Our security teams patrol fenced yards and paths on foot at night. We need a four-wheel unmanned ground vehicle chassis that drives itself by satellite and carries our payloads.

1. Volume: 200 a year, from a small sheet-metal and machining workshop. It has no moulds or press dies, and one fitter assembles by hand.
2. Payload: 30 kg, centred up to 100 mm above its mounting face. Payload frames of different lengths must fix on without drilling.
3. Speed: 2 m/s on hard level ground, with 140 W of rated drive power in all.
4. Supply: 12 V, two hours on a charge at a mean draw of 120 W. The battery is changed with hand tools while the payload stays on.
5. It turns round fully laden on a dry paved path 0.9 m wide.
6. It climbs a 20° ramp 10 m long fully laden, and a 30° bank empty. It holds on the ramp without power.
7. Ground clearance is at least 70 mm. Empty, it climbs a 70 mm kerb.
8. A stop button halts it from 2 m/s within 1 m on the level, fully laden. It stays stopped until someone deliberately restarts it.
9. It fits a van bay 650 long, 550 wide and 400 mm high, whichever way its antennas are set. Two people lift it: 22 kg at most, without payload.
10. It works on paving, gravel and short grass, in dry weather and light showers. We ask for no ingress rating.
11. It carries our autopilot (82 x 50 x 16 mm), three radios with antennas, a board camera that is aimed by hand from 60° down to 50° up, and a satellite receiver with compass (35 g, 30 mm flat foot). The receiver sits at least 100 mm above the vehicle's top and keeps its heading.
12. Equipment inside stays put in a 5 g knock.

**Design reasoning**

**What the ground asks of it**

1. *Load cases.* I allow 19 kg for the rover, so laden it is 49 kg, or 481 N. With the payload centred 100 mm above the rails and the rover's own centre at about 130 mm, the whole centre lies about 242 mm up. Three cases size the drive and frame: the laden turn, the laden ramp, and a rigid frame standing on two diagonal wheels (240 N each) while it skids sideways.

2. *Steer by the sides, not by the wheels.* Steered front wheels on this wheelbase, at a mean lock of 35°, put the outer wheel on a radius of about 0.69 m, a 1.4 m circle. On the 0.9 m path it would have to shunt. Running the two sides against each other turns the rover within about 0.71 m, with no steering joints.

3. *Short wheelbase, wide track.* Skidding costs torque. With friction of 0.7, each wheel needs 0.7 x 481 x 290 / (4 x 429) x 0.1105 = 6.3 N m. A square 429 x 429 layout would fill the bay's 650 mm with nothing to spare, and asks 9.3 N m, above the drive's 9 N m limit. So the wheelbase is 290 and the track 429.

4. *No suspension.* Springs and arms would take the room beside the motors. Pneumatic 2.50-4 tyres, 221 mm across, do the cushioning. The price is that a wheel can lift on uneven ground.

**Drive at each wheel**

5. *Four gear motors.* Two 70 W motors with chains give the same power, but add sprockets and tensioners, and each gearhead would carry a whole side: 12.6 N m in the turn. Four 35 W motors make the 140 W, and their 36:1 heads are good for 12 N m peaks. At 173 rpm the tyre runs at 173 x π x 0.221 / 60 = 2.0 m/s.

6. *Torque against current.* The motor gives 0.535 N m an ampere at the wheel, above 0.5 A free current. The rating is 1.9 N m at 4.2 A, and the controller limits each channel to 17.5 A, or 9 N m. The laden turn takes 12.3 A, and the overload count allows (17.5² - 4.2²) x 10 / (12.3² - 4.2²) = 22 s of it. That is many turns, but not continuous duty.

7. *Brakes on the motors' tails.* Each has 0.25 N m, applied by springs: at least 0.25 x 36 = 9 N m at the wheel, and up to 10.6 N m with the gears' friction. If the two lower wheels alone held the laden rover on 20°, they would need 481 x sin 20° x 0.1105 / 2 = 9.1 N m each, which takes a little of that friction.

8. *Keep wheel loads off the gearhead.* Two 6001 bearings, 22 mm between centres, sit in a flanged 6061 housing that reaches into the wheel. In the skid case the outer one takes (240 x 0.7 x 110.5 + 240 x 44.5) / 22 = 1.3 kN, against a static rating of about 2.4 kN. The C45 axle ends in a keyed socket that slides over the gearhead's shaft.

9. *One block lines up the drive.* A milled mount centres the gearhead on one side and the bearing housing on the other, so the welded wall need not be accurate. Two M3 screws keep the mount on the wall while the housing is off.

10. *Split rims.* Two spun halves in 2.5 mm S355 bolt to the hub with six M4 screws, so a tyre goes on without levers. At 2 bar the tyre pushes them apart with 0.2 x π x (80² - 50.8²) = 2.4 kN, or 400 N a screw.

**Body and payload**

11. *Width follows the motors.* Mount, gearhead, motor and brake reach 169 mm in from the wall's outer face. Two in line need 338 mm, and a 350 mm body leaves 12 mm between their tails.

12. *Height is a stack.* The floor is 80 mm up. Battery, power board and electronics tray stand on 55 mm pillars, 5 mm above the motors. The battery's strap ends 15 mm below the deck.

13. *Folded steel tub.* Floor and walls are one 1.5 mm blank, closed by two welded end panels, with 3 mm plates round the axles. The 45° rear slope carries the buttons, stop, meter, charge socket and antennas.

14. *Front hatch.* A battery lifted out from above would mean taking the payload off. Instead it slides out forward, behind a cover with four M3 screws. The 25 Ah pack is 145 x 140 x 40 mm, and the hatch 246 mm wide. A 20 Ah pack would be 28 mm narrower, but too small once aged. Making the pack 10 mm taller instead would push its tray's back into the deck.

15. *Slotted rails.* Two 20 x 10 profiles, 245 long, take slot nuts along their length, except right over the rails' own screws, where the slot's lips are cut back. The screws lie flush with the slot's floor, so nuts pass over them.

16. *Mast.* A 4 mm carbon rod puts the receiver's foot 124 mm above the deck. A half lap under the collar keeps the rod from turning.

**Power, stop and wiring**

17. Each axle has a 40 A fuse and relay for its two channels' 35 A. The stop drops a self-holding relay, which opens both drive relays, disables the controllers and closes the brakes. Releasing the button starts nothing; the start button must be pressed.

18. Battery leads are 6 mm², controller leads 4 mm² and motor leads 1.5 mm². No cable crosses a wheel joint. Leads through the deck sag to drip, and loops let the deck lift.

**How the pieces are made**

- Laser-cut and bent: tub, end panels, cover, battery tray and strap. Cut flat: deck, motor plates, electronics tray, foam and friction washer.
- Turned: axle, hub, housing, sleeves and mast parts. The axle and hub also get keyways, the axle's bearing seat is ground, and the mast's foot, collar and ferrule are finished by milling.
- Milled: motor mount, with pilot and both bores in one set-up. Rails are sawn, then drilled.
- Spun: rims, over a turned former.
- Printed in PETG: camera foot and ring, cable bushes.
- Etched and soldered: power board, in FR4.
- Bought: gear motors with brakes, controllers, bearings, tyres, battery, radios and panel parts.

**Assembly and service**

1. Press the nuts into the end panels, weld plates and panels into the tub, press in the tub's own fasteners, powder coat.
2. Fit the rear panel's parts.
3. Screw each motor to its mount, lower it in, set its pilot in the wall and fit the M3 screws. Push on the bearing unit and fit four M5.
4. Fit the controllers and plug in their leads, since the boards will cover them. Then fit pillars, power board, electronics tray and battery tray, and plug in the rest.
5. Build the wheels on their hubs and tighten each axle nut to 20 N m. Pump up a tyre only with all six rim screws tight, and let its air out before loosening any, or the halves fly apart.
6. Fit rails, mast and camera to the deck, pass their leads through and plug them in, and close it with five screws.
7. Slide in the battery, strap it, plug it in, and close the cover. Screw on the antennas.
8. Test directions, brakes, stop and start with the wheels raised.

Work on the electronics means taking off payload and deck.

**Check against the brief**

1. Workshop: met; no moulds or press dies. Volume: 200 a year gives the one fitter about a working day for each; not shown until the assembly times are added up.
2. Payload: 30 kg on the rails, no drilling; met by calculation. Each rail's 147 N bends the deck to 147 x 33 / (245 x 3² / 6) = 13 MPa and the tub's flange to 147 x 16 / (200 x 1.5² / 6) = 31 MPa, where they yield at about 190 and 140 MPa.
3. Speed: 2.0 m/s by gearing; laden speed to be tested. The motors are rated for 173 rpm at 1.9 N m, 34 W each; whether they keep that speed under that torque is to be tested too. Their 0.58 ohm and the gears' 85 % speak against it: (12 - 4.2 x 0.58) x 0.85 / 0.535 = 15.2 rad/s, or 145 rpm and 29 W. Drive power is thus 140 W by rating only and stays open: before release the maker must confirm the motor's figures, or a faster winding be chosen and the current limits set anew. A lower ratio would give no more power at 4.2 A, and would weaken the brakes' hold.
4. Two hours: 12 x 25 / 120 = 2.5 h from a new pack, and 2.5 x 0.8 = 2.0 h from one aged to 80 %; to be tested. A 20 Ah pack would save about 0.4 kg, but give only 1.6 h at that age. Battery change with the payload on: met.
5. Turning: 0.71 m fits the path. The torque rests on friction of 0.7, so the laden turn is to be tested; it is limited to about 22 s without a rest.
6. Laden ramp: the upper wheels keep 18 % of the weight, so the lower ones need about 5.7 N m, 11 A. That lasts 28 s, enough for 10 m at about half speed; to be tested. Holding: the brakes give 9 N m against the same 5.7 N m; met by calculation. If the upper wheels had no grip at all, it would take 9.1 N m, and so a little of the gears' friction. Empty on 30°: about 3.6 N m a lower wheel, but the ground must give friction of 0.58; to be tested. Laden, it would tip at about 31°, so 30° is for the empty rover only.
7. Clearance: 80 mm less the tyres' squash. At 2 bar, 120 N a wheel flattens 600 mm² of tread, which takes 2 to 3 mm; that leaves 77 mm against 70, met. Kerb: lifting a front wheel over 70 mm takes about 47 N x 103 mm = 4.8 N m; grip on the edge to be tested.
8. Stopping: about 0.5 m estimated, to be tested. Restart only by the start button: met.
9. Size: with the antennas upright, 511 long, 493 wide over the valve caps and 356 high, which fits. The antennas also swivel on their sockets. Pointing straight back they make it about 601 long, which still fits. Straight sideways they can't point, as the rear tyre is in the way. The outer whip's knuckle lies 81 mm from the wheel's axis, and 36.5 mm further out the whip's middle must be 102.5 + 6.5 = 109 mm from it to clear the tyre's shoulder. Slanted by 28 in 36.5, the 170 mm whip reaches 170 x 36.5 / √(36.5² + 28²) = 135 mm sideways: 247 + 156 + 135 = 538 mm wide. "Whichever way" thus fits by calculation, but by only 12 mm, so it is to be tried against the real tyre, pumped up. Mass: about 19 kg estimated, to be weighed.
10. Gravel and short grass: the motors' lasting pull is 4 x 1.9 / 0.1105 = 69 N, 14 % of the laden weight; the drag there is to be measured against it. Showers: to be tested. The deck holes are unsealed; drip loops, lacquered boards and five floor drains are the protection.
11. Equipment: autopilot and three radios on the tray, receiver 114 mm above the rails with its heading held by the half lap, camera from 75° down to 65° up; met.
12. 5 g knock: to be tested; the battery's strap then holds 92 N.

Two more trade-offs. There are no wheel encoders, so speed comes from the satellite receiver and inertial sensors. With the power off the brakes are closed, so the rover is carried, not pushed.

design.py (build123d, millimetres) builds the pieces and their assembly, and ends with product, the parts list, where each made piece names the folder of its shop programs. Its other words: bodies: what moves as one, the first standing still; joins: how the copies of a body hold; joints: a tree, each at 0 in the pose drawn; holds_by: the pair that keeps a setting, or hand, or load; rolls: how it runs on the floor; cables: drawn only; order: each copy with the way it comes from, and how far; show: about six seconds of the product at work; along: threaded on before the wire is fixed; carries: the load of its use; yearly: how many are made in a year; spec: the ratings, loads, sizes and flows of such a product; drives: what moves each axis; tools: tool points with their payload. Part 1 of 3:

FILE: design.py
"""Four-wheel skid-steer patrol rover. The front is toward -x, the left side toward -y."""
import math

from build123d import *


# ---- Running gear
WHEELBASE, TRACK, TYRE_D, TYRE_W = 290, 429, 221, 56
AXLE_Z = TYRE_D / 2
WHEELS = {"front left": (-1, -1, 24), "rear left": (1, -1, 20), "front right": (-1, 1, -112), "rear right": (1, 1, -62)}  # end, side, angle of the valve
RATED_TORQUE, PEAK_TORQUE, WHEEL_RPM, PAYLOAD_KG = 1.9, 9, 173, 30
GEAR_RATIO, GEAR_EFFICIENCY, BRAKE_TORQUE, BRAKE_WATTS = 36, 0.85, 0.25, 5  # the brake acts on the motor's shaft
VOLTS, RATED_AMPS, LIMIT_AMPS, LIMIT_SECONDS, AXLE_FUSE = 12, 4.2, 17.5, 10, 40

# ---- Body
SHEET, BEND_R = 1.5, 1.5
BODY_W, FLOOR_Z, TOP_Z = 350, 80, 200
NOSE_X, NOSE_TOP, NOSE_BOTTOM, SLOPE = 190, 130, 100, 45
RUN = 1 / math.tan(math.radians(SLOPE))
TOP_X = NOSE_X - (TOP_Z - NOSE_TOP) * RUN
SLOPE_L = (TOP_Z - NOSE_TOP) / math.sin(math.radians(SLOPE))
FLOOR_TOP = FLOOR_Z + SHEET
WALL_FOOT = FLOOR_TOP + BEND_R  # where the side wall leaves its bend
FLOOR_X = NOSE_X - (NOSE_BOTTOM - WALL_FOOT) * RUN
PANEL_W = BODY_W - 2 * SHEET
PANEL_CORNER = 3  # clears the tub's bend
FLANGE, SIDE_FLANGE_L = 16, 200
RELIEF_W, RELIEF_DEEP = 1.5, 4.5  # bend reliefs under the deck's edge
HATCH_W, HATCH_TOP, HATCH_BOTTOM = 246, 16, 113  # width, start down the slope, lower edge's height
COVER_W, COVER_START, COVER_RETURN, COVER_CORNER = 280, 6, 16, 8
COVER_SCREW_Y, COVER_SCREW_DOWN, COVER_SCREW_Z = 133, 41, 113
PLATE_T, PLATE_OUT, PLATE_IN, PLATE_DOWN, PLATE_UP, PLATE_CUT = 3, 26, 45, 26, 40, 14  # motor plate round the axle
CLEAR = {2: 2.4, 2.5: 2.7, 3: 3.4, 4: 4.5, 5: 5.5}  # clearance holes
LID_HOLE = 4  # for M3 in deck, cover and side walls: takes up 0.5 of the welded body's scatter
PITCH = {2: 0.4, 2.5: 0.45, 3: 0.5, 4: 0.7, 5: 0.8, 10: 1.5}
CLINCH = {3: (4.2, 6.3, 1.5), 4: (5.4, 7.9, 2)}  # hole, body, height
CLINCH_STANDOFF_D, CLINCH_STANDOFF_L, STUD_D, STUD_L = 4.2, 8, 4, 12
DRAIN_D, DRAIN_HOLES = 6, (320, 220)  # at the floor's corners, and one under the mast's lead

# ---- Deck and rails
DECK_L, DECK_T, DECK_CORNER = 245, 3, 8
DECK_Z = TOP_Z + DECK_T
TONGUE_W, TONGUE_L, TONGUE_CORNER = 262, 10, 4
DECK_SCREW_X, DECK_SCREW_Y, DECK_REAR_SCREW_X = 92, 166, 112
SIDE_SCREWS = [(x * DECK_SCREW_X, y * DECK_SCREW_Y) for y in (-1, 1) for x in (-1, 1)]
DECK_SCREWS = [*SIDE_SCREWS, (DECK_REAR_SCREW_X, 0)]
CAMERA_HOLE_X, MAST_HOLE_X, CABLE_HOLE_D = -49, 52, 9
BUSH_HOLE, BUSH_PLAY, BUSH_FLANGE_D, BUSH_FLANGE_T, BUSH_SLIT = 12, 0.4, 16, 1.5, 3.5  # lines a cable hole from below, flush with the deck
RAIL_W, RAIL_H, RAIL_Y, RAIL_SCREW_X = 20, 10, 142, 82
SLOT_W, SLOT_LIP, SLOT_INSIDE, SLOT_SIDE, SLOT_FLOOR = 6.2, 1.8, 11, 1.6, 3.5  # slot 6 of the 20 mm profile series
RAIL_BORE_D, RAIL_BORE_Y, RAIL_BORE_Z = 3.2, 6.8, 3.2
RAIL_SPOTFACE, COUNTERSINK_D = 9.2, 9  # for ISO 10642 M4, flush with the slot's floor so that slot nuts pass over it
RAIL_SCREWS = [(x * RAIL_SCREW_X, y * RAIL_Y) for y in (-1, 1) for x in (-1, 1)]

# ---- Wheel drive; lengths run outward from the side wall's outer face
BEARING_BORE, BEARING_OD, BEARING_W, BEARING_SPLIT = 12, 28, 8, (17.1, 17.7)  # 6001-2RS
JOURNAL_D, SEAT_D, END_PLAY = BEARING_BORE + 0.005, BEARING_OD + 0.01, 0.1  # 12 k5 and 28 H7: the outer rings slide between shoulder and circlip
INNER_BEARING, SPACER_L = -9, 14
OUTER_BEARING = INNER_BEARING + BEARING_W + SPACER_L
BEARING_END = OUTER_BEARING + BEARING_W
CLIP_T, CLIP_GROOVE_D, CLIP_GROOVE_W, CLIP_AT = 1.2, 29.4, 1.3, BEARING_END + END_PLAY  # DIN 472 for a 28 bore
HOUSING_D, HOUSING_L, HOUSING_FLANGE_D, HOUSING_FLANGE_T = 38, 25, 60, 6
SPIGOT_D, SPIGOT_L, SPIGOT_PLAY, SHOULDER_D = 34, 12, 0.04, 24
HOUSING_PCD, WALL_HOLE_D, WALL_SCREW_HOLE = 50, 38, 6
MOUNT_W, MOUNT_L, MOUNT_RECESS, MOUNT_CBORE_D, MOUNT_CBORE = 50, 32, 8.5, 7.5, 14
MOUNT_TAP, MOUNT_DRILL, MOUNT_PILOT_D, MOUNT_PILOT_H = 13, 16, WALL_HOLE_D - 0.3, 4
KEEPER_HOLES, KEEPER_TAP, KEEPER_DRILL, KEEPER_ROOM = [(-10, 21.5), (10, 21.5)], 8, 10, 6.5  # two M3 keep the mount on the wall while the housing is off
MOUNT_FACE = -SHEET - PLATE_T
MOTOR_FACE = MOUNT_FACE - MOUNT_L
GEAR_D, GEAR_L, CAN_L, MOTOR_PILOT_D, MOTOR_PILOT_H, MOTOR_PCD, MOTOR_TAP = 42, 41.5, 67, 25, 2.5, 35, 9
MOTOR_SHAFT_D, MOTOR_SHAFT_L, BRAKE_D, BRAKE_L = 10, 22, 40, 24
OUTLET, MOTOR_OUTLET_AT, BRAKE_OUTLET_AT = (22, 8, 5), 4 - CAN_L, -BRAKE_L / 2  # grommets of the leads: reach from the axis, width, length
MOTOR_KEY, MOTOR_KEY_L, MOTOR_KEY_AT, MOTOR_KEY_SUNK, MOTOR_KEY_ROOM = 3, 14, 12, 1.8, 1.4  # DIN 6885
SOCKET_D, SOCKET_START, SOCKET_DEEP, SOCKET_KEYWAY, RUN_OUT_D = 17, -32, 19, 15, 4
HUB_KEY, HUB_KEY_L, HUB_KEY_SUNK, HUB_KEY_ROOM = 4, 12, 2.5, 1.8  # DIN 6885
HUB_D, HUB_T, HUB_BOSS_D, HUB_L, HUB_PLAY = 60, 8, 26, 12, 0.04
SLEEVE_D, SLEEVE_BORE = 17, 12.2  # spacer and thrust ring carry the pull of the axle nut, which is tightened to 20 N m
LEAD_IN, SLEEVE_EDGE = 0.5, 0.3
WHEEL_MID = (TRACK - BODY_W) / 2
RIM_T = 2.5  # at 2 bar the tyre pushes the halves apart with 2.4 kN
RIM_FACE = WHEEL_MID + RIM_T
RIM_HOLE_D, RIM_PLAY, HUB_PILOT_L = 19, 0.2, 2 * RIM_T + 0.5  # the hub's pilot centres both rim halves, and the axle's washer bears on it
HUB_START = WHEEL_MID - RIM_T - HUB_L
HUB_END = HUB_START + HUB_L + HUB_PILOT_L
HUB_KEY_AT = (HUB_START + HUB_END) / 2
THRUST_L = HUB_START - BEARING_END
AXLE_THREAD, AXLE_STEP, AXLE_THREAD_START, AXLE_TIP = 10, RIM_FACE - 1, RIM_FACE + 2, 60
WASHER_T, LOCK_WASHER_T, CENTRE_DEEP = 2, 2.2, 2.5

# ---- Wheel; lengths run outward from its middle plane
BEAD_SEAT_D, RIM_LIP_D, RIM_FLANGE, RIM_LIP, RIM_BEND = 101.6, 124, 18.5, 24.5, 3  # 4 inch bead seat
RIM_PCD, RIM_SCREWS = 48, 6
VALVE_R, VALVE_D, VALVE_Z, VALVE_BEND, VALVE_TIP = 42, 7.7, 5.5, 4.5, 29  # car valve thread 8V1
VALVE_SLOT_W, VALVE_SLOT_H = 10, 10
CAP_D, CAP_L, CAP_START = 10, 13, 19
TREAD_GROOVES, TREAD_DEEP, SHOULDER_R, SHOULDER_Z, TYRE_RING_R, TYRE_BULGE_R = 45, 3.5, 102.5, 22, 85, 80
GROOVE = [(-1.1, 5), (-2.0, 10), (0.4, 15), (-1.6, 20), (-2.4, 32), (2.4, 32), (3.0, 21), (4.2, 15), (0.9, 10), (1.1, 5)]  # round the tyre, across it
FLUTE_W, FLUTE_DEEP, TREAD_STAGGER = 1.4, 1, 3.5

# ---- Rear panel: one row in the middle of the slope
ANTENNA_YS, CHARGE_Y, BUTTON_YS, METER_Y, STOP_Y = (-156, -124, -92), -58, (-22.5, 22.5), 88, 151
SMA_D, SMA_HOLE, SMA_SCREWS, SMA_L, SMA_TAIL = 6.35, 6.5, 12.2, 8, 11  # SMA, 1/4-36, two-hole flange
CHARGE_D, BUTTON_D, STOP_D, PANEL_PLAY = 16, 22, 19, 0.4
METER_FACE, METER_CUT, METER_T, METER_DEEP = (33.5, 61.5), (28.5, 58.5), 2.5, 11
DISPLAY, METER_KEY_D, METER_KEYS = (15, 34), 8, [(-6.5, 22), (6.5, 22)]
BUTTON_HEAD_D, BUTTON_HEAD_H, BUTTON_FACE_D, BUTTON_DEEP, PUSH_TRAVEL = 25, 2.2, 17, 26, 3
STOP_HEAD_D, STOP_H, STOP_COLLAR_D, STOP_COLLAR_H, STOP_DEEP = 27, 21, 22, 6, 20
TAB_L, TAB_PITCH = 6, 5  # solder tabs
ANTENNA_D, KNUCKLE_H, WHIP_L, WHIP_TIP_D, WHIP_TAPER = 13, 29, 170, 6.5, (80, 135)

# ---- Mast and camera; heights above the deck
MAST_X, MAST_SCREW_Y = 82, 11.5
FOOT_L, FOOT_W, FOOT_T, FOOT_CORNER, FOOT_BOSS_D, FOOT_BLEND = 31, 12, 3, 3, 15, 6.5
POST_D, POST_PITCH, POST_TOP, POST_RELIEF_D, POST_RELIEF, POST_HOLE = 10, 1, 14, 8.5, 2, 5  # M10 x 1
FERRULE_D, FERRULE_L, LAP_H, LAP_PLAY = 8.8, 5, 1.5, 0.05  # post and ferrule meet in a half lap, which keeps the compass's heading
COLLAR_D, COLLAR_START, COLLAR_TAPER, COLLAR_TOP, COLLAR_TIP_D, COLLAR_THREAD, COLLAR_HOLE = 14, 4, 20, 30, 9, 11, 4.3
GRIP_FLUTES, GRIP_FLUTE_D, GRIP_FLUTE_DEEP, GRIP_FLUTE_START = 8, 6, 0.6, 7.5  # the last from the collar's lower end, where it is held
ROD_D, ROD_L, ROD_START, ROD_HOLE = 4, 112, 10, 4.1
MAST_PLATE_D, MAST_PLATE_T, MAST_BOSS_D, MAST_BOSS_L, MAST_TOP = 30, 3, 8, 6, 124
GPS_D, GPS_H, GPS_CROWN_D, GPS_FOOT_H, GPS_RIM = 67, 24, 30, 5, (10, 17)
GPS_CROWN_H, GPS_POINTER = 0.5, (4, 6)
CAMERA_X, CAMERA_FOOT, CAMERA_FOOT_T, CAMERA_FOOT_HOLES = -97, 22, 3, 15
PIVOT_H, LUG_W, FORK_W, FORK_GAP, PIVOT_HOLE = 11, 7, 18, 0.75, 2.4
FRICTION_T = 1  # rubber washer, squeezed by a quarter in the fork's gap
RING_D, RING_T, RING_BORE, LENS_H = 23, 6.5, 14.4, 17
PIVOT_HEAD_D, PIVOT_NUT_AF, PIVOT_NUT_SUNK = 4.3, 4.3, 3.2
LENS_D, LENS_L, LENS_THREAD, HOLDER_W, HOLDER_L, CAMERA_BOARD = 15, 9, 12, 15, 8, 20  # M12 x 0.5 lens mount
SNOUT_D, LENS_SCREW_L, FOCUS_GAP = 14, 12, 1  # the lens turns freely in the holder's snout, to focus
CAMERA_TILT = (-75, 65)

# ---- Inside: the motor controllers lie on the floor; battery, power board and electronics stand on pillars, higher than the motors
TRAY_POST_L = 55
TRAY_Z = FLOOR_TOP + TRAY_POST_L
BATTERY, BATTERY_AT, BATTERY_PLAY, BATTERY_LEADS = (145, 140, 40), (-57.5, -48), 1.5, ((61, 9), (50, 9))  # it slides out through the hatch
BATTERY_POSTS, EAR_W, LIP_L, LIP_H, BACK_W, BACK_WEB, TAB_CORNER = (78, 160), 16, 54, 12, 50, 5, 4  # battery tray
FOAM_T, STRAP_FOAM_T, STRAP_SQUEEZE, STRAP_PAD_L, STRAP_PAD_X = 3, 4, 1.2, 25, 55
STRAP_W, STRAP_TIP_X, STRAP_SCREW_X, HOOK_W, HOOK_L, HOOK_SLOT = 40, -93, -86, 24, 8, (25, 3)
BATTERY_H = SHEET + FOAM_T  # this and the next from the tray's underside
STRAP_H = BATTERY_H + BATTERY[2] + STRAP_FOAM_T - STRAP_SQUEEZE
PCB_T, BOARD_HOLE = 1.6, {3: 3.2, 4: 4.3}
CONTROLLER_AT, CONTROLLER, CONTROLLER_HOLES = {"front": (-62, 100, 180), "rear": (62, 64, 0)}, (64, 80), (56, 72)  # place and turn
SINK, SINK_BASE, SINK_FINS, FIN_T, CAPACITOR_D, CAPACITOR_Y = (30, 52, 16), 3, 6, 1.5, 10, 33  # on a controller
POWER_AT, POWER_BOARD, POWER_HOLES = (-57, 99), (110, 112), (80, 100)
TRAY_X, TRAY, TRAY_T, TRAY_POSTS, DRIP_HOLE_D = 67, (90, 240), 2, (60, 224), 30  # what runs down the mast's lead falls through the tray
TIE_BASE, TIE_BAND, TIE_BUNDLE = (12.5, 12.5, 3.5), (2.5, 1), {"Cable tie": 8, "Harness tie": 12}  # mount; width and thickness of the band; loop
HARNESS_Z, HARNESS_TIE_XS, RIBBON_TIE, CAMERA_TIE = 164, (60, 0), (22, 0), (-15, -75)
DROP_X, MOTOR_LANES = 12, {(-1, "motor"): 104.5, (-1, "brake"): 107.3, (1, "brake"): 109.3, (1, "motor"): 112.5}  # where wires go down to the controllers, and run across by side
AUTOPILOT, AUTOPILOT_Y, DAMPER = (82, 50, 16), 45, (70, 40, 4)
MODULES = {"Power module": ((40, 22, 10), (-9, 94)), "Control receiver": ((36, 22, 12), (12, -44)),
           "Data radio": ((50, 26, 10), (5, -73)), "Video transmitter": ((36, 20, 8), (-4, -101))}  # size, place on the tray
SIGNAL_PLUG, SIGNAL_PITCH, SIGNAL_SUNK, PLUG_GRIP = (4.2, 10, 6), 1.25, 4, 0.04
SIGNAL_PORTS = {"Autopilot": {"radio": (0, -17), "receiver": (12, -17), "satellite": (-22, -17), "power": (5, 17), "run": (-22, 17), "rear": (-34, -3.5), "front": (-34, 13)},
                "Power module": {"out": (14, 0)}, "Control receiver": {"out": (-12, 0)}, "Data radio": {"data": (-19, 0)}, "Video transmitter": {"camera": (-4, 0)}}
CONNECTORS = {"XT90": (20.9, 10.3, 27, 10, 2, 10.9), "XT60": (15.6, 8.2, 16, 8, 2, 7.2), "XT30": (10.2, 5.2, 9.5, 6, 2, 5), "XH2": (7.4, 5.8, 7, 2.5, 2, 2.5),
              "XH3": (9.9, 5.8, 7, 2.5, 3, 2.5), "XH4": (12.4, 5.8, 7, 2.5, 4, 2.5)}  # length, width, height of socket and of plug, poles, pitch
PIN_HOLES, XT90_HEEL, FUSES_AT, FUSE_PEG = {"XT90": 3.8, "XT60": 4.5, "XT30": 1.8, "XH2": 1, "XH3": 0.95}, 2.5, {"front": (-23, 1), "rear": (-23, -35)}, 2.4
SUPPLY_PORTS = {"Power module": ("XH2", -14, 0, 90), "Video transmitter": ("XH2", -13, 0, 90)}  # here and below: kind, x, y, turn
CONTROLLER_PORTS = {"motor 1": ("XT30", 24, -22, 90), "brake 1": ("XH2", 24, -8, 90), "brake 2": ("XH2", 24, 8, 90), "motor 2": ("XT30", 24, 22, 90),
                    "throttle": ("XH4", -24, -22.5, 90), "drive": ("XT60", -24, 0, 90), "enable": ("XH2", -24, 22.5, 90)}
POWER_PORTS = {"battery": ("XT90", -41, -20, 90), "rear drive": ("XT60", 43, -35, 90), "front enable": ("XH2", 43, -21.5, -90), "rear enable": ("XH2", 43, -12.5, 90),
               "front drive": ("XT60", 43, 1, -90), "run": ("XH2", 43, 15, 90), "Power module": ("XH2", 43, 25, 90), "Video transmitter": ("XH2", 43, 35, 90),
               "start button": ("XH3", 18, 49.5, 0), "stop": ("XH2", 7, 49.5, 0), "meter": ("XH2", -3, 49.5, 0), "power button": ("XH3", -14, 49.5, 0),
               "charge": ("XT30", -27, 49.5, 0), "payload": ("XH2", -49.5, 43, 0)}

UP = (Align.CENTER, Align.CENTER, Align.MIN)
DOWN = (Align.CENTER, Align.CENTER, Align.MAX)


# ---------------------------------------------------------------- sections and places
def corners_of(size, centre=(0, 0)):
    """The four corners of a rectangular hole pattern."""
    return [(centre[0] + x * size[0] / 2, centre[1] + y * size[1] / 2) for y in (-1, 1) for x in (-1, 1)]


def on_circle(diameter, count, start=0):
    turns = [math.radians(start + k * 360 / count) for k in range(count)]
    return [(diameter / 2 * math.cos(a), diameter / 2 * math.sin(a)) for a in turns]


def beside(path, distance):
    """A run of straight lines, moved to its left."""
    points = [Vector(*p) for p in path]
    normals = [Vector(a.Y - b.Y, b.X - a.X).normalized() for a, b in zip(points, points[1:])]
    mitres = [(m + n) / (1 + m.dot(n)) for m, n in zip(normals[:1] + normals, normals + normals[-1:])]
    return [((p + m * distance).X, (p + m * distance).Y) for p, m in zip(points, mitres)]


def folded(path, thickness=SHEET, radius=BEND_R):
    """Section of a bent sheet. The path runs through the sharp corners of one face, with the metal on its left."""
    other = beside(path, thickness)
    with BuildSketch(mode=Mode.PRIVATE) as section:
        Polygon(*path, *other[::-1], align=None)
        for a, b, c, twin in zip(path, path[1:], path[2:], other[1:]):
            turns_left = (b[0] - a[0]) * (c[1] - b[1]) > (b[1] - a[1]) * (c[0] - b[0])
            for corner, outside in ((b, turns_left), (twin, not turns_left)):
                fillet(section.vertices().sort_by_distance((*corner, 0))[0], radius + thickness * outside)
    return section.sketch


def on_slope(end, y, down=SLOPE_L / 2):
    """A place on an upper slope's outer face: z points out of it, x down it."""
    c, s = math.cos(math.radians(SLOPE)), math.sin(math.radians(SLOPE))
    return Location(Plane((end * (TOP_X + down * c), y, TOP_Z - down * s), x_dir=(end * c, 0, -s), z_dir=(end * s, 0, c)))


def on_nose(y):
    return Location(Plane((-NOSE_X, y, COVER_SCREW_Z), x_dir=(0, 0, -1), z_dir=(-1, 0, 0)))


def end_section(end):
    """The plane in which an end panel's section is drawn: x points away from the middle, y up."""
    return Plane(origin=(0, 0, 0), x_dir=(end, 0, 0), z_dir=(0, -end, 0))


def on_wall(end, side):
    """Where an axle leaves the side wall: z points outward, y up."""
    return Location(Plane((end * WHEELBASE / 2, side * BODY_W / 2, AXLE_Z), x_dir=(-side, 0, 0), z_dir=(0, side, 0)))


TUB_PATH = [(FLANGE - BODY_W / 2, TOP_Z), (-BODY_W / 2, TOP_Z), (-BODY_W / 2, FLOOR_Z), (BODY_W / 2, FLOOR_Z), (BODY_W / 2, TOP_Z), (BODY_W / 2 - FLANGE, TOP_Z)]
PANEL_PATH = [(NOSE_X - (NOSE_BOTTOM - FLOOR_TOP) * RUN, FLOOR_TOP), (NOSE_X, NOSE_BOTTOM), (NOSE_X, NOSE_TOP), (TOP_X, TOP_Z), (TOP_X - FLANGE, TOP_Z)]
COVER_PATH = beside([(NOSE_X - COVER_RETURN * math.cos(math.radians(SLOPE)), NOSE_BOTTOM - COVER_RETURN * math.sin(math.radians(SLOPE))), *PANEL_PATH[1:3],
                     (TOP_X + COVER_START * math.cos(math.radians(SLOPE)), TOP_Z - COVER_START * math.sin(math.radians(SLOPE)))], -SHEET)
RIM_PATH = [(RIM_HOLE_D / 2, 0), (BEAD_SEAT_D / 2, 0), (BEAD_SEAT_D / 2, RIM_FLANGE), (RIM_LIP_D / 2, RIM_FLANGE), (RIM_LIP_D / 2, RIM_LIP)]
LIP_Y, LEG_X = BATTERY[1] / 2 + BATTERY_PLAY + SHEET, BATTERY[0] / 2 + BATTERY_PLAY
LIP_PATH = [(-LIP_Y, LIP_H), (-LIP_Y, 0), (LIP_Y, 0), (LIP_Y, LIP_H)]
BACK_PATH = [(0, 0), (LEG_X + SHEET, 0), (LEG_X + SHEET, STRAP_H + SHEET + BACK_WEB)]
STRAP_PATH = [(STRAP_TIP_X, SHEET), (-LEG_X, SHEET), (-LEG_X, STRAP_H), (LEG_X + HOOK_L, STRAP_H)]
HOUSING_HOLES, MOTOR_HOLES = on_circle(HOUSING_PCD, 4, 45), on_circle(MOTOR_PCD, 4)
RIM_HOLES = on_circle(RIM_PCD, RIM_SCREWS, 180 / RIM_SCREWS)
POSTS = {"Power board": corners_of(POWER_HOLES, POWER_AT), "Electronics tray": corners_of(TRAY_POSTS, (TRAY_X, 0)), "Battery tray": corners_of(BATTERY_POSTS, BATTERY_AT)}
FLOOR_STUDS = [at for corners in POSTS.values() for at in corners]
FLOOR_STANDOFFS = [at for place in CONTROLLER_AT.values() for at in corners_of(CONTROLLER_HOLES, place)]
DRAINS = [*corners_of(DRAIN_HOLES), (MAST_HOLE_X, 0)]
WALL_HOLES = [(0, 0, WALL_HOLE_D), *[(*at, WALL_SCREW_HOLE) for at in HOUSING_HOLES], *[(*at, LID_HOLE) for at in KEEPER_HOLES]]  # from the axle, diameter
COVER_SCREWS = [place for y in (-COVER_SCREW_Y, COVER_SCREW_Y) for place in (on_slope(-1, y, COVER_SCREW_DOWN), on_nose(y))]
PANEL_HOLES = [*[(0, y, SMA_HOLE) for y in ANTENNA_YS], *[(x * SMA_SCREWS / 2, y, CLEAR[2.5]) for y in ANTENNA_YS for x in (-1, 1)],
               (0, CHARGE_Y, CHARGE_D + PANEL_PLAY), *[(0, y, BUTTON_D + PANEL_PLAY) for y in BUTTON_YS], (0, STOP_Y, STOP_D + PANEL_PLAY)]  # down the slope, y, diameter


# ---------------------------------------------------------------- body
def make_tub():
    with BuildPart() as tub:
        with BuildSketch(Plane.YZ):
            add(folded(TUB_PATH))
        extrude(amount=NOSE_X + SHEET, both=True)
        with Locations(*[(x * (SIDE_FLANGE_L + FLANGE * 3) / 2, y * (BODY_W - SHEET) / 2, TOP_Z) for x in (-1, 1) for y in (-1, 1)]):
            Box(FLANGE * 3, SHEET, RELIEF_DEEP, align=DOWN)  # beyond the side flanges the walls stay flat
        with BuildSketch(Plane.XZ) as ends:  # what lies beyond the side walls' outline
            outline = [(FLOOR_X, FLOOR_Z - SHEET), (FLOOR_X, WALL_FOOT), *PANEL_PATH[1:3], (TOP_X - FLANGE * RUN, TOP_Z + FLANGE)]
            Polygon(*outline[::-1], (2 * NOSE_X, FLOOR_Z - SHEET), (2 * NOSE_X, TOP_Z + FLANGE), align=None)
            fillet(ends.vertices().filter_by_position(Axis.Y, NOSE_BOTTOM - 1, NOSE_TOP + 1), BEND_R + SHEET)
            mirror(about=Plane.YZ)
        extrude(amount=BODY_W, both=True, mode=Mode.SUBTRACT)
        with Locations(*[(x * (SIDE_FLANGE_L + FLANGE * 3) / 2, 0, TOP_Z) for x in (-1, 1)]):
            Box(FLANGE * 3, PANEL_W, RELIEF_DEEP, align=DOWN, mode=Mode.SUBTRACT)  # the side flanges end before those of the panels
        with Locations(*[(x * (SIDE_FLANGE_L + RELIEF_W) / 2, 0, TOP_Z) for x in (-1, 1)]):
            Box(RELIEF_W, BODY_W, RELIEF_DEEP, align=DOWN, mode=Mode.SUBTRACT)
        with BuildSketch(Plane.XZ):
            for x, z, d in WALL_HOLES:
                with Locations((x - WHEELBASE / 2, AXLE_Z + z), (x + WHEELBASE / 2, AXLE_Z + z)):
                    Circle(d / 2)
        extrude(amount=BODY_W, both=True, mode=Mode.SUBTRACT)
        for places, z, d in ((SIDE_SCREWS, TOP_Z, CLINCH[3][0]), (FLOOR_STUDS, FLOOR_TOP, STUD_D), (FLOOR_STANDOFFS, FLOOR_TOP, CLINCH_STANDOFF_D), (DRAINS, FLOOR_TOP, DRAIN_D)):
            with Locations(*[(x, y, z) for x, y in places]):
                Hole(d / 2, SHEET)
    return tub.part


def end_panel(end):
    """Chamfer, nose, slope and top flange of one end, before its holes."""
    with BuildPart(mode=Mode.PRIVATE) as panel:
        with BuildSketch(end_section(end)):
            add(folded(PANEL_PATH))
        extrude(amount=PANEL_W / 2, both=True)
        feet = [e for e in panel.edges().filter_by_position(Axis.Z, FLOOR_TOP, WALL_FOOT) if abs(e.length - SHEET) < 0.01]
        chamfer(feet, PANEL_CORNER)
    return panel.part


def make_front_panel():
    with BuildPart() as panel:
        add(end_panel(-1))
        with Locations(on_slope(-1, 0, HATCH_TOP)):
            Box(SLOPE_L - HATCH_TOP, HATCH_W, 4 * SHEET, align=(Align.MIN, Align.CENTER, Align.CENTER), mode=Mode.SUBTRACT)
        with Locations((-NOSE_X, 0, HATCH_BOTTOM)):
            Box(4 * SHEET, HATCH_W, NOSE_TOP - HATCH_BOTTOM + SHEET, align=UP, mode=Mode.SUBTRACT)
        with Locations(*COVER_SCREWS):
            Hole(CLINCH[3][0] / 2, SHEET)
    return panel.part


def make_rear_panel():
    with BuildPart() as panel:
        add(end_panel(1))
        with BuildSketch(Plane(on_slope(1, 0))):
            for down, y, d in PANEL_HOLES:
                with Locations((down, y)):
                    Circle(d / 2)
            with Locations((0, METER_Y)):
                Rectangle(*METER_CUT)
        extrude(amount=-SHEET, mode=Mode.SUBTRACT)
        with Locations((DECK_REAR_SCREW_X, 0, TOP_Z)):
            Hole(CLINCH[3][0] / 2, SHEET)
    return panel.part


def make_front_cover():
    with BuildPart() as cover:
        with BuildSketch(end_section(-1)):
            add(folded(COVER_PATH, radius=BEND_R + SHEET))
        extrude(amount=COVER_W / 2, both=True)
        fillet([e for e in cover.edges() if abs(e.length - SHEET) < 0.01], COVER_CORNER)
        with Locations(*COVER_SCREWS):
            Hole(LID_HOLE / 2, 2 * SHEET)
    return cover.part


def motor_plate_outline():
    with BuildSketch(mode=Mode.PRIVATE) as outline:
        Polygon((-PLATE_IN, -PLATE_DOWN), (PLATE_OUT, -PLATE_DOWN), (PLATE_OUT, PLATE_UP - PLATE_CUT), (PLATE_OUT - PLATE_CUT, PLATE_UP), (-PLATE_IN, PLATE_UP), align=None)
        fillet(outline.vertices(), PLATE_T)
        for x, y, d in WALL_HOLES:
            with Locations((x, y)):
                Circle(d / 2, mode=Mode.SUBTRACT)
    return outline.sketch


def make_motor_plate():
    with BuildPart() as plate:
        extrude(motor_plate_outline(), amount=PLATE_T)
    return plate.part


def make_deck():
    with BuildPart() as deck:
        with BuildSketch() as plan:
            RectangleRounded(DECK_L, BODY_W, DECK_CORNER)
            with Locations((-DECK_L / 2, 0)):
                Rectangle(2 * TONGUE_L, TONGUE_W)
            fillet([v for v in plan.vertices() if abs(v.Y) < TONGUE_W / 2 + 1], TONGUE_CORNER)
        extrude(amount=DECK_T)
        with Locations(*DECK_SCREWS):
            Hole(LID_HOLE / 2)
        with Locations(*RAIL_SCREWS):
            Hole(CLINCH[4][0] / 2)
        with Locations((MAST_X, -MAST_SCREW_Y), (MAST_X, MAST_SCREW_Y)):
            Hole(CLINCH[3][0] / 2)
        with Locations((CAMERA_HOLE_X, 0), (MAST_HOLE_X, 0)):
            Hole(BUSH_HOLE / 2)
    return deck.part


def make_cable_bush():
    """Slit, so that it goes over a lead whose plug has passed the bare hole."""
    with BuildPart() as bush:
        Cylinder(BUSH_FLANGE_D / 2, BUSH_FLANGE_T, align=DOWN)
        Cylinder((BUSH_HOLE - BUSH_PLAY) / 2, DECK_T, align=UP)
        Hole(CABLE_HOLE_D / 2)
        chamfer(circles_at(bush, DECK_T, CABLE_HOLE_D) + circles_at(bush, -BUSH_FLANGE_T, CABLE_HOLE_D), LEAD_IN)
        Box(BUSH_SLIT, BUSH_FLANGE_D, 4 * DECK_T, align=(Align.CENTER, Align.MIN, Align.CENTER), mode=Mode.SUBTRACT)
    return bush.part


def rail_section():
    lip, knee = RAIL_H - SLOT_LIP, RAIL_H - SLOT_LIP - SLOT_SIDE
    slot = [(SLOT_W / 2, RAIL_H), (SLOT_W / 2, lip), (SLOT_INSIDE / 2, lip), (SLOT_INSIDE / 2, knee), (SLOT_INSIDE / 2 - knee + SLOT_FLOOR, SLOT_FLOOR)]
    with BuildSketch(mode=Mode.PRIVATE) as section:
        Rectangle(RAIL_W, RAIL_H, align=(Align.CENTER, Align.MIN))
        fillet(section.vertices(), 1)
        Polygon(*slot[::-1], *[(-y, z) for y, z in slot], align=None, mode=Mode.SUBTRACT)
        with Locations((-RAIL_BORE_Y, RAIL_BORE_Z), (RAIL_BORE_Y, RAIL_BORE_Z)):
            Circle(RAIL_BORE_D / 2, mode=Mode.SUBTRACT)
    return section.sketch


def make_rail():
    with BuildPart() as rail:
        extrude(Plane.YZ * rail_section(), amount=DECK_L / 2, both=True)
        with Locations((-RAIL_SCREW_X, 0, RAIL_H), (RAIL_SCREW_X, 0, RAIL_H)):
            CounterBoreHole(CLEAR[4] / 2, RAIL_SPOTFACE / 2, RAIL_H - SLOT_FLOOR)
        with Locations((-RAIL_SCREW_X, 0, SLOT_FLOOR), (RAIL_SCREW_X, 0, SLOT_FLOOR)):
            CounterSinkHole(CLEAR[4] / 2, COUNTERSINK_D / 2, counter_sink_angle=90)
    return rail.part


# ---------------------------------------------------------------- wheel drive
def circles_at(part, z, *diameters):
    return [e for e in part.edges().filter_by(GeomType.CIRCLE) if abs(e.arc_center.Z - z) < 0.01 and any(abs(2 * e.radius - d) < 0.01 for d in diameters)]


def make_bearing_housing():
    with BuildPart() as housing:
        Cylinder(HOUSING_FLANGE_D / 2, HOUSING_FLANGE_T, align=UP)
        Cylinder(HOUSING_D / 2, HOUSING_L, align=UP)
        Cylinder((SPIGOT_D - SPIGOT_PLAY) / 2, SPIGOT_L, align=DOWN)
        with Locations((0, 0, HOUSING_L)):
            CounterBoreHole(SHOULDER_D / 2, SEAT_D / 2, HOUSING_L - INNER_BEARING)
        with Locations((0, 0, CLIP_AT)):
            Cylinder(CLIP_GROOVE_D / 2, CLIP_GROOVE_W, align=UP, mode=Mode.SUBTRACT)
        chamfer(circles_at(housing, HOUSING_L, HOUSING_D, SEAT_D) + circles_at(housing, HOUSING_FLANGE_T, HOUSING_FLANGE_D)
                + circles_at(housing, 0, HOUSING_FLANGE_D) + circles_at(housing, -SPIGOT_L, SPIGOT_D - SPIGOT_PLAY), LEAD_IN)
        with Locations(*HOUSING_HOLES):
            Hole(CLEAR[5] / 2)
        with Locations(*KEEPER_HOLES):
            Hole(KEEPER_ROOM / 2)
    return housing.part


def make_motor_mount():
    """Sits with its own pilot in the wall, and centres the gearhead on one side and the bearing housing's spigot on the other."""
    with BuildPart() as mount:
        Box(MOUNT_W, MOUNT_W, MOUNT_L, align=DOWN)
        Cylinder(MOUNT_PILOT_D / 2, MOUNT_PILOT_H, align=UP)
        with Locations((0, 0, MOUNT_PILOT_H)):
            CounterBoreHole(MOTOR_PILOT_D / 2, SPIGOT_D / 2, MOUNT_PILOT_H + MOUNT_RECESS)
        chamfer(circles_at(mount, MOUNT_PILOT_H, SPIGOT_D, MOUNT_PILOT_D) + circles_at(mount, -MOUNT_L, MOTOR_PILOT_D), LEAD_IN)
        with Locations(*[(x, y, MOUNT_PILOT_H) for x, y in MOTOR_HOLES]):
            CounterBoreHole(CLEAR[4] / 2, MOUNT_CBORE_D / 2, MOUNT_PILOT_H + MOUNT_CBORE)
        for holes, d, tapped, drilled in ((HOUSING_HOLES, 5, MOUNT_TAP, MOUNT_DRILL), (KEEPER_HOLES, 3, KEEPER_TAP, KEEPER_DRILL)):
            with Locations(*holes):
                Hole(d / 2, tapped)
                Hole((d - PITCH[d]) / 2, drilled)
    return mount.part


def make_axle():
    with BuildPart() as axle:
        steps = [(SOCKET_D, SOCKET_START, INNER_BEARING), (JOURNAL_D, INNER_BEARING, BEARING_END), (BEARING_BORE - HUB_PLAY, BEARING_END, AXLE_STEP), (AXLE_THREAD, AXLE_STEP, AXLE_TIP)]
        for d, start, end in steps:
            with Locations((0, 0, start)):
                Cylinder(d / 2, end - start, align=UP)
        with Locations((0, 0, SOCKET_START)):
            Cylinder(MOTOR_SHAFT_D / 2, SOCKET_DEEP, align=UP, mode=Mode.SUBTRACT)
        chamfer(circles_at(axle, SOCKET_START, SOCKET_D, MOTOR_SHAFT_D) + circles_at(axle, AXLE_STEP, BEARING_BORE - HUB_PLAY), LEAD_IN)
        chamfer(circles_at(axle, AXLE_TIP, AXLE_THREAD), 2 * LEAD_IN)
        with Locations((0, 0, AXLE_TIP)):
            Cone(0, CENTRE_DEEP * math.tan(math.radians(30)), CENTRE_DEEP, align=DOWN, mode=Mode.SUBTRACT)  # for the tailstock's 60 degree centre
        with Locations((0, 0, SOCKET_START)):
            Box(MOTOR_SHAFT_D / 2 + MOTOR_KEY_ROOM, MOTOR_KEY, SOCKET_KEYWAY, align=(Align.MIN, Align.CENTER, Align.MIN), mode=Mode.SUBTRACT)
        with Locations(Location((SOCKET_D / 2, 0, SOCKET_START + SOCKET_KEYWAY), (0, 90, 0))):
            Hole(RUN_OUT_D / 2, SOCKET_D / 2)  # the slotting tool runs out here
        with BuildSketch(Plane.YZ.offset(BEARING_BORE / 2 - HUB_KEY_SUNK)):
            with Locations((0, HUB_KEY_AT)):
                SlotOverall(HUB_KEY_L, HUB_KEY, rotation=90)
        extrude(amount=HUB_KEY, mode=Mode.SUBTRACT)
    return axle.part


def make_hub():
    length, pilot = HUB_L + HUB_PILOT_L, RIM_HOLE_D - RIM_PLAY
    with BuildPart() as hub:
        Cylinder(HUB_BOSS_D / 2, HUB_L, align=UP)
        with Locations((0, 0, HUB_L)):
            Cylinder(HUB_D / 2, HUB_T, align=DOWN)
            Cylinder(pilot / 2, HUB_PILOT_L, align=UP)
        Hole(BEARING_BORE / 2)
        chamfer(circles_at(hub, 0, HUB_BOSS_D, BEARING_BORE) + circles_at(hub, HUB_L, HUB_D) + circles_at(hub, HUB_L - HUB_T, HUB_D) + circles_at(hub, length, pilot), LEAD_IN)
        with Locations(*RIM_HOLES):
            Hole(CLEAR[4] / 2)
        Box(BEARING_BORE / 2 + HUB_KEY_ROOM, HUB_KEY, length, align=(Align.MIN, Align.CENTER, Align.MIN), mode=Mode.SUBTRACT)
    return hub.part


def sleeve(outside, bore, length, edge=0.0):
    with BuildPart(mode=Mode.PRIVATE) as ring:
        Cylinder(outside / 2, length, align=UP)
        if edge:
            chamfer(ring.edges().filter_by(GeomType.CIRCLE), edge)
        Hole(bore / 2)
    return ring.part


def make_inner_spacer():
    return sleeve(SLEEVE_D, SLEEVE_BORE, SPACER_L, SLEEVE_EDGE)


def make_thrust_ring():
    return sleeve(SLEEVE_D, SLEEVE_BORE, THRUST_L, SLEEVE_EDGE)


def make_inner_rim():
    with BuildPart() as rim:
        with BuildSketch(Plane.XZ):
            add(folded(RIM_PATH, RIM_T, RIM_BEND))
        revolve(axis=Axis.Z)
        with Locations(*RIM_HOLES):
            Hole(CLEAR[4] / 2)
    return rim.part


def make_outer_rim():
    with BuildPart() as rim:
        add(make_inner_rim())
        with BuildSketch():
            SlotCenterPoint((BEAD_SEAT_D / 2, 0), (VALVE_R, 0), VALVE_SLOT_W)
        extrude(amount=VALVE_SLOT_H, mode=Mode.SUBTRACT)
    return rim.part


def tyre_cavity(inset):
    """Section of the air space, from the rim's seat to the back of the tread."""
    seat, toe, belly, crown = BEAD_SEAT_D / 2, 11.5 - inset, TYRE_W / 2 - 4.5 - inset, TYRE_D / 2 - 7 - inset
    with BuildSketch(mode=Mode.PRIVATE) as cavity:
        with BuildLine():
            Polyline((seat + 9, -toe), (seat + inset, -toe), (seat + inset, toe), (seat + 9, toe))
            for s in (-1, 1):
                ThreePointArc((seat + 9, s * toe), (67 + inset, s * (19.5 - inset)), (TYRE_BULGE_R, s * belly))
            ThreePointArc((TYRE_BULGE_R, belly), (crown, 0), (TYRE_BULGE_R, -belly))
        make_face()
    return cavity.sketch


def make_tyre():
    seat, lip, side = BEAD_SEAT_D / 2, RIM_LIP_D / 2, TYRE_W / 2
    bend = RIM_BEND + RIM_T
    with BuildPart(mode=Mode.PRIVATE) as groove:
        with BuildSketch(Plane.YZ.offset(TYRE_RING_R)):
            Polygon(*GROOVE[::-1], align=None)
        extrude(amount=TYRE_D / 2 - TYRE_RING_R + 2, dir=(1, 0, 0))
        with BuildSketch(Plane.XZ):  # the carcass under the groove
            Polygon((0, 0), (TYRE_D / 2 - TREAD_DEEP + 0.5, 0), (TYRE_D / 2 - TREAD_DEEP - 1.5, SHOULDER_Z / 2), (SHOULDER_R - TREAD_DEEP, SHOULDER_Z - 2.5),
                    (TYRE_RING_R + 3, side - 2.4), (TYRE_RING_R + 3, TYRE_W), (0, TYRE_W), align=None)
        extrude(amount=10, both=True, mode=Mode.SUBTRACT)
    with BuildPart(mode=Mode.PRIVATE) as flute:
        with BuildSketch(Plane.XZ):
            Polygon((TYRE_RING_R + 4, side - 1.4 - FLUTE_DEEP), (SHOULDER_R - 1, SHOULDER_Z - FLUTE_DEEP), (SHOULDER_R - 1, side + 1), (TYRE_RING_R + 4, side + 1), align=None)
        extrude(amount=FLUTE_W / 2, both=True)
    with BuildPart() as tyre:
        with BuildSketch(Plane.XZ):
            with BuildLine():
                Line((seat, RIM_BEND - RIM_FLANGE), (seat, RIM_FLANGE - RIM_BEND))
                for s in (-1, 1):
                    RadiusArc((seat, s * (RIM_FLANGE - RIM_BEND)), (seat + RIM_BEND, s * RIM_FLANGE), s * RIM_BEND)
                    Line((seat + RIM_BEND, s * RIM_FLANGE), (lip - bend, s * RIM_FLANGE))
                    RadiusArc((lip - bend, s * RIM_FLANGE), (lip, s * (RIM_FLANGE + bend)), -s * bend)
                    ThreePointArc((lip, s * (RIM_FLANGE + bend)), (TYRE_BULGE_R - 8, s * (side - 1.4)), (TYRE_RING_R - 2, s * (side - 0.7)))
                    Polyline(*[(r, s * z) for r, z in ((TYRE_RING_R - 2, side - 0.7), (TYRE_RING_R - 1.5, side), (TYRE_RING_R + 0.5, side), (TYRE_RING_R + 1, side - 1))])
                    ThreePointArc((TYRE_RING_R + 1, s * (side - 1)), (95, s * (side - 3.3)), (SHOULDER_R, s * SHOULDER_Z))
                ThreePointArc((SHOULDER_R, SHOULDER_Z), (TYRE_D / 2, 0), (SHOULDER_R, -SHOULDER_Z))
            make_face()
            add(tyre_cavity(0), mode=Mode.SUBTRACT)
        revolve(axis=Axis.Z)
        step = 360 / TREAD_GROOVES
        sides = [Rot(0, 0, step / 4), Rot(0, 0, step / 4 + TREAD_STAGGER) * Rot(180, 0, 0)]
        add([s * Rot(0, 0, k * step) * cut for s in sides for k in range(TREAD_GROOVES) for cut in (groove.part, Rot(0, 0, 0.55 * step) * flute.part)], mode=Mode.SUBTRACT)
    return tyre.part


def make_inner_tube():
    with BuildPart() as tube:
        with BuildSketch(Plane.XZ):
            add(tyre_cavity(0.05))
            add(tyre_cavity(1.3), mode=Mode.SUBTRACT)
        revolve(axis=Axis.Z)
        with BuildSketch(Plane.YZ.offset(VALVE_R)):
            with Locations((0, VALVE_Z)):
                Circle(VALVE_D / 2)
        extrude(amount=BEAD_SEAT_D / 2 - VALVE_R + 3, mode=Mode.SUBTRACT)
    return tube.part


def make_valve():
    with BuildPart() as valve:
        with BuildLine(Plane.XZ) as path:
            FilletPolyline((BEAD_SEAT_D / 2 + 2, VALVE_Z), (VALVE_R, VALVE_Z), (VALVE_R, VALVE_TIP), radius=VALVE_BEND)
        with BuildSketch(Plane((VALVE_R, 0, VALVE_TIP))):
            Circle(VALVE_D / 2)
            Circle(1.5, mode=Mode.SUBTRACT)
        sweep(path=path.line)
    return valve.part


def make_valve_cap():
    with BuildPart() as cap:
        Cylinder(CAP_D / 2, CAP_L, align=UP)
        fillet(cap.edges().sort_by(Axis.Z)[-1], 2)
        Cylinder(VALVE_D / 2, VALVE_TIP - CAP_START, align=UP, mode=Mode.SUBTRACT)
    return cap.part


def make_gearhead():
    with BuildPart() as head:
        Cylinder(GEAR_D / 2, GEAR_L, align=DOWN)
        with BuildSketch(Plane.XY.offset(-MOTOR_TAP - 1), Plane.XY.offset(2 - GEAR_L)):
            Circle(GEAR_D / 2)
            Circle(GEAR_D / 2 - 0.4, mode=Mode.SUBTRACT)
        extrude(amount=0.5, mode=Mode.SUBTRACT)  # joints of front cover, ring gear and motor flange
        Cylinder((MOTOR_PILOT_D - SPIGOT_PLAY) / 2, MOTOR_PILOT_H, align=UP)
        with Locations(*MOTOR_HOLES):
            Hole(4 / 2, MOTOR_TAP)
        Hole(MOTOR_SHAFT_D / 2 + 0.1, MOTOR_TAP)
    return head.part


def make_motor():
    with BuildPart() as motor:
        Cylinder(GEAR_D / 2 - 0.5, CAN_L, align=DOWN)
        fillet(motor.edges().group_by(Axis.Z)[0], 1.2)
        with Locations((0, 0, -CAN_L * 0.45)):
            Cylinder(GEAR_D / 2, CAN_L * 0.6)  # flux ring
        with Locations((0, 0, MOTOR_OUTLET_AT)):
            Box(*OUTLET, align=(Align.MIN, Align.CENTER, Align.CENTER))
        with Locations((0, 0, 8 - CAN_L)):
            with PolarLocations(GEAR_D / 2, 4, 45):
                Box(5, 9, 5, mode=Mode.SUBTRACT)  # brush vents
    return motor.part


def make_motor_brake():
    """On the motor's tail: springs clamp its disc, and its coil lets it go."""
    with BuildPart() as brake:
        Cylinder(BRAKE_D / 2, BRAKE_L, align=DOWN)
        chamfer(brake.edges().filter_by(GeomType.CIRCLE), 2 * LEAD_IN)
        with Locations((0, 0, BRAKE_OUTLET_AT)):
            Box(*OUTLET, align=(Align.MIN, Align.CENTER, Align.CENTER))
    return brake.part


def make_motor_shaft():
    with BuildPart() as shaft:
        with Locations((0, 0, -MOTOR_TAP)):
            Cylinder((MOTOR_SHAFT_D - HUB_PLAY) / 2, MOTOR_SHAFT_L + MOTOR_TAP, align=UP)
        chamfer(shaft.edges().group_by(Axis.Z)[-1], LEAD_IN)
        with BuildSketch(Plane.YZ.offset(MOTOR_SHAFT_D / 2 - MOTOR_KEY_SUNK)):
            with Locations((0, MOTOR_KEY_AT)):
                SlotOverall(MOTOR_KEY_L, MOTOR_KEY, rotation=90)
        extrude(amount=MOTOR_KEY, mode=Mode.SUBTRACT)
    return shaft.part


def make_key(width, length):
    with BuildPart() as key:
        with BuildSketch():
            SlotOverall(length, width)
        extrude(amount=width)
    return key.part


def make_circlip():
    outer, lug, back, hole, gap = CLIP_GROOVE_D / 2, 4.8, 2.9, 2, 5.4
    with BuildPart() as clip:
        with BuildSketch():
            Circle(outer)
            with Locations((0, -0.2 * back)):
                Circle(outer - 0.8 * back, mode=Mode.SUBTRACT)
            with Locations((0, -outer)):
                Rectangle(gap + 4 * hole, 2 * lug)
                Rectangle(gap, 3 * lug, mode=Mode.SUBTRACT)
            Circle(outer, mode=Mode.INTERSECT)
            with Locations(*[(s * (gap / 2 + hole), 1.7 * hole - outer) for s in (-1, 1)]):
                Circle(hole / 2, mode=Mode.SUBTRACT)
        extrude(amount=CLIP_T)
    return clip.part


# ---------------------------------------------------------------- mast and camera
def mast_foot_outline():
    with BuildSketch(mode=Mode.PRIVATE) as outline:
        RectangleRounded(FOOT_W, FOOT_L, FOOT_CORNER)
        Circle(FOOT_BOSS_D / 2)
        fillet([v for v in outline.vertices() if 0.01 < abs(v.Y) < FOOT_BOSS_D / 2], FOOT_BLEND)
    return outline.sketch


def make_mast_foot():
    with BuildPart() as foot:
        extrude(mast_foot_outline(), amount=FOOT_T)
        Cylinder(POST_RELIEF_D / 2, FOOT_T + POST_RELIEF, align=UP)
        with Locations((0, 0, POST_TOP)):
            Cylinder(POST_D / 2, POST_TOP - FOOT_T - POST_RELIEF, align=DOWN)
            Hole(ROD_HOLE / 2, POST_HOLE)
        chamfer(circles_at(foot, POST_TOP, POST_D), LEAD_IN)
        with Locations((0, 0, POST_TOP)):
            Box(POST_D, 2 * POST_D, LAP_H, align=(Align.MIN, Align.CENTER, Align.MAX), mode=Mode.SUBTRACT)
        with Locations((0, -MAST_SCREW_Y), (0, MAST_SCREW_Y)):
            Hole(CLEAR[3] / 2)
    return foot.part

def flute_lines():
    """The middle lines of one flute as (radius, height): along the collar's grip, and along its cone."""
    grip, length = COLLAR_TAPER - COLLAR_START, COLLAR_TOP - COLLAR_START
    return [beside(line, GRIP_FLUTE_DEEP - GRIP_FLUTE_D / 2) for line in ([(COLLAR_D / 2, GRIP_FLUTE_START), (COLLAR_D / 2, length)],
                                                                         [(COLLAR_D - COLLAR_TIP_D / 2, 2 * grip - length), (COLLAR_TIP_D / 2, length)])]


def make_mast_collar():
    """Screws onto the foot and clamps the rod's ferrule to it."""
    with BuildPart() as collar:
        Cylinder(COLLAR_D / 2, COLLAR_TAPER - COLLAR_START, align=UP)
        with Locations((0, 0, COLLAR_TAPER - COLLAR_START)):
            Cone(COLLAR_D / 2, COLLAR_TIP_D / 2, COLLAR_TOP - COLLAR_TAPER, align=UP)
        for start, end in flute_lines():
            with BuildPart(mode=Mode.PRIVATE) as flute:
                with BuildSketch(Plane.XZ):
                    SlotCenterPoint(end, start, GRIP_FLUTE_D)
                    split(bisect_by=Plane((*start, 0), z_dir=(end[1] - start[1], start[0] - end[0], 0)))
                revolve(axis=Axis((start[0], 0, start[1]), (end[0] - start[0], 0, end[1] - start[1])))
            with PolarLocations(0, GRIP_FLUTES):
                add(flute.part, mode=Mode.SUBTRACT)
        Hole(COLLAR_HOLE / 2)
        Hole((POST_D - POST_PITCH) / 2, POST_TOP + FERRULE_L - COLLAR_START)
        Hole(POST_D / 2, COLLAR_THREAD)
    return collar.part


def make_mast_ferrule():
    with BuildPart() as ferrule:
        add(sleeve(FERRULE_D, ROD_HOLE, FERRULE_L + LAP_H, SLEEVE_EDGE))
        with Locations((LAP_PLAY, 0)):
            Box(FERRULE_D, 2 * FERRULE_D, LAP_H, align=(Align.MAX, Align.CENTER, Align.MIN), mode=Mode.SUBTRACT)
    return ferrule.part


def make_mast_rod():
    with BuildPart() as rod:
        Cylinder(ROD_D / 2, ROD_L, align=UP)
    return rod.part


def make_mast_plate():
    with BuildPart() as plate:
        Cylinder(MAST_PLATE_D / 2, MAST_PLATE_T, align=DOWN)
        Cylinder(MAST_BOSS_D / 2, MAST_PLATE_T + MAST_BOSS_L, align=DOWN)
        chamfer(circles_at(plate, -MAST_PLATE_T, MAST_PLATE_D) + circles_at(plate, -MAST_PLATE_T - MAST_BOSS_L, MAST_BOSS_D), LEAD_IN)
        Hole(ROD_HOLE / 2)
    return plate.part


def make_satellite_receiver():
    r, crown, dome = GPS_D / 2, GPS_CROWN_D / 2, GPS_H - GPS_CROWN_H
    with BuildPart() as puck:
        with BuildSketch(Plane.XZ) as section:
            with BuildLine():
                Polyline((crown, dome), (crown, GPS_H), (0, GPS_H), (0, 0), (crown, 0), (crown + 0.5, GPS_FOOT_H), (r, GPS_RIM[0]), (r, GPS_RIM[1]))
                RadiusArc((r, GPS_RIM[1]), (crown, dome), -3 * r)
            make_face()
            fillet(section.vertices().group_by(Axis.X)[-1], 1.2)
        revolve(axis=Axis.Z)
        with BuildSketch(Plane.XY.offset(GPS_H)):
            Polygon((-crown - GPS_POINTER[0], 0), (1 - crown, -GPS_POINTER[1] / 2), (1 - crown, GPS_POINTER[1] / 2), align=None)
        extrude(amount=GPS_RIM[1] - GPS_H)  # the crown points ahead
        with BuildSketch(Plane.XY.offset(GPS_H - 3.6)):
            with Locations((crown + 5.5, 0)):
                Circle(4.8)
                Circle(3.8, mode=Mode.SUBTRACT)
        extrude(amount=4, mode=Mode.SUBTRACT)  # safety switch
        with BuildSketch(Plane.YZ):
            for s in (-1, 1):
                Polygon(*[(s * y, z) for y, z in ((r - 0.6, GPS_RIM[0] + 1), (r + 1, GPS_RIM[0] + 1), (r + 1, GPS_H), (r - 9, GPS_H), (r - 9, GPS_RIM[1] + 3.2), (r - 0.6, GPS_RIM[1] - 0.8))[::s]], align=None)
        extrude(amount=1.2, both=True, mode=Mode.SUBTRACT)  # light slots
    return puck.part


def make_camera_foot():
    with BuildPart() as foot:
        with BuildSketch():
            RectangleRounded(CAMERA_FOOT, CAMERA_FOOT, 3)
            with Locations(*corners_of((CAMERA_FOOT_HOLES, CAMERA_FOOT_HOLES))):
                Circle(PIVOT_HOLE / 2, mode=Mode.SUBTRACT)
        extrude(amount=CAMERA_FOOT_T)
        with BuildSketch(Plane.XZ):
            Polygon((-RING_T / 2 - 1, 0), (RING_T / 2 + 1, 0), (RING_T / 2, PIVOT_H), (-RING_T / 2, PIVOT_H), align=None)
            with Locations((0, PIVOT_H)):
                Circle(RING_T / 2)
                Circle(PIVOT_HOLE / 2, mode=Mode.SUBTRACT)
        extrude(amount=LUG_W / 2, both=True)
    return foot.part


def make_camera_ring():
    """The origin is on the pivot; the lens looks along -x."""
    with BuildPart() as ring:
        with BuildSketch(Plane.XZ):
            Circle(RING_T / 2)
            Rectangle(RING_T, LENS_H - RING_BORE / 2, align=(Align.CENTER, Align.MIN))
        extrude(amount=FORK_W / 2, both=True)
        Box(RING_T, LUG_W + 2 * FORK_GAP, RING_T + 4, mode=Mode.SUBTRACT)
        with BuildSketch(Plane.YZ):
            with Locations((0, LENS_H)):
                Circle(RING_D / 2)
                Circle(RING_BORE / 2, mode=Mode.SUBTRACT)
        extrude(amount=RING_T / 2, both=True)
        with Locations(Location((0, FORK_W / 2, 0), (-90, 0, 0))):
            CounterBoreHole(PIVOT_HOLE / 2, PIVOT_HEAD_D / 2, FORK_W / 2)  # the screw's head passes this ear and draws the lug against the other
        with BuildSketch(Plane.XZ.offset(FORK_W / 2)):
            RegularPolygon(PIVOT_NUT_AF / 2, 6, major_radius=False, rotation=90)
        extrude(amount=-PIVOT_NUT_SUNK, mode=Mode.SUBTRACT)
    return ring.part


def make_friction_washer():
    return sleeve(RING_T, PIVOT_HOLE, FRICTION_T)


def make_camera_lens():
    with BuildPart() as lens:
        Cylinder(LENS_D / 2, LENS_L, align=UP)
        chamfer(lens.edges().sort_by(Axis.Z)[-1], LEAD_IN)
        with Locations((0, 0, LENS_L)):
            Hole(LENS_D / 2 - 1.5, 0.5)
        Cylinder(LENS_THREAD / 2, LENS_SCREW_L, align=DOWN)
    return lens.part


def make_camera():
    """Lens holder, sensor board and chip; the holder's face is on z = 0 and x points up."""
    with BuildPart() as camera:
        Box(HOLDER_W, HOLDER_W, HOLDER_L, align=DOWN)
        fillet(camera.edges().filter_by(Axis.Z), 2)
        Cylinder(SNOUT_D / 2, RING_T, align=UP)
        with Locations((0, 0, RING_T)):
            Hole(LENS_THREAD / 2, RING_T + HOLDER_L - 1)
        with Locations((0, 0, -HOLDER_L)):
            Box(CAMERA_BOARD, CAMERA_BOARD, PCB_T, align=DOWN)
            with Locations((-2, 0, -PCB_T)):
                Box(8, 8, 1.2, align=DOWN)
    return camera.part


# ---------------------------------------------------------------- rear panel parts; the panel's outer face is z = 0
def tabs(count):
    return [(0, (k - (count - 1) / 2) * TAB_PITCH) for k in range(count)]


def make_button_body():
    with BuildPart() as body:
        Cylinder(BUTTON_HEAD_D / 2, BUTTON_HEAD_H, align=UP)
        chamfer(body.edges().sort_by(Axis.Z)[-1], 0.8)
        Cylinder(BUTTON_D / 2, 16, align=DOWN)
        Cylinder(BUTTON_D / 2 - 1, BUTTON_DEEP, align=DOWN)
        with Locations(*[(x, y, -BUTTON_DEEP) for x, y in tabs(3)]):
            Box(2.8, 0.5, TAB_L, align=DOWN)
        with Locations((0, 0, BUTTON_HEAD_H)):
            Hole(BUTTON_FACE_D / 2 + 1.2, 0.3)  # light ring
            Hole(BUTTON_FACE_D / 2 + 0.1, 2.5 + PUSH_TRAVEL)
    return body.part


def make_button():
    with BuildPart() as button:
        with Locations((0, 0, BUTTON_HEAD_H - 2.5)):
            Cylinder(BUTTON_FACE_D / 2, 2.8, align=UP)
        fillet(button.edges().sort_by(Axis.Z)[-1], 0.25)
    return button.part
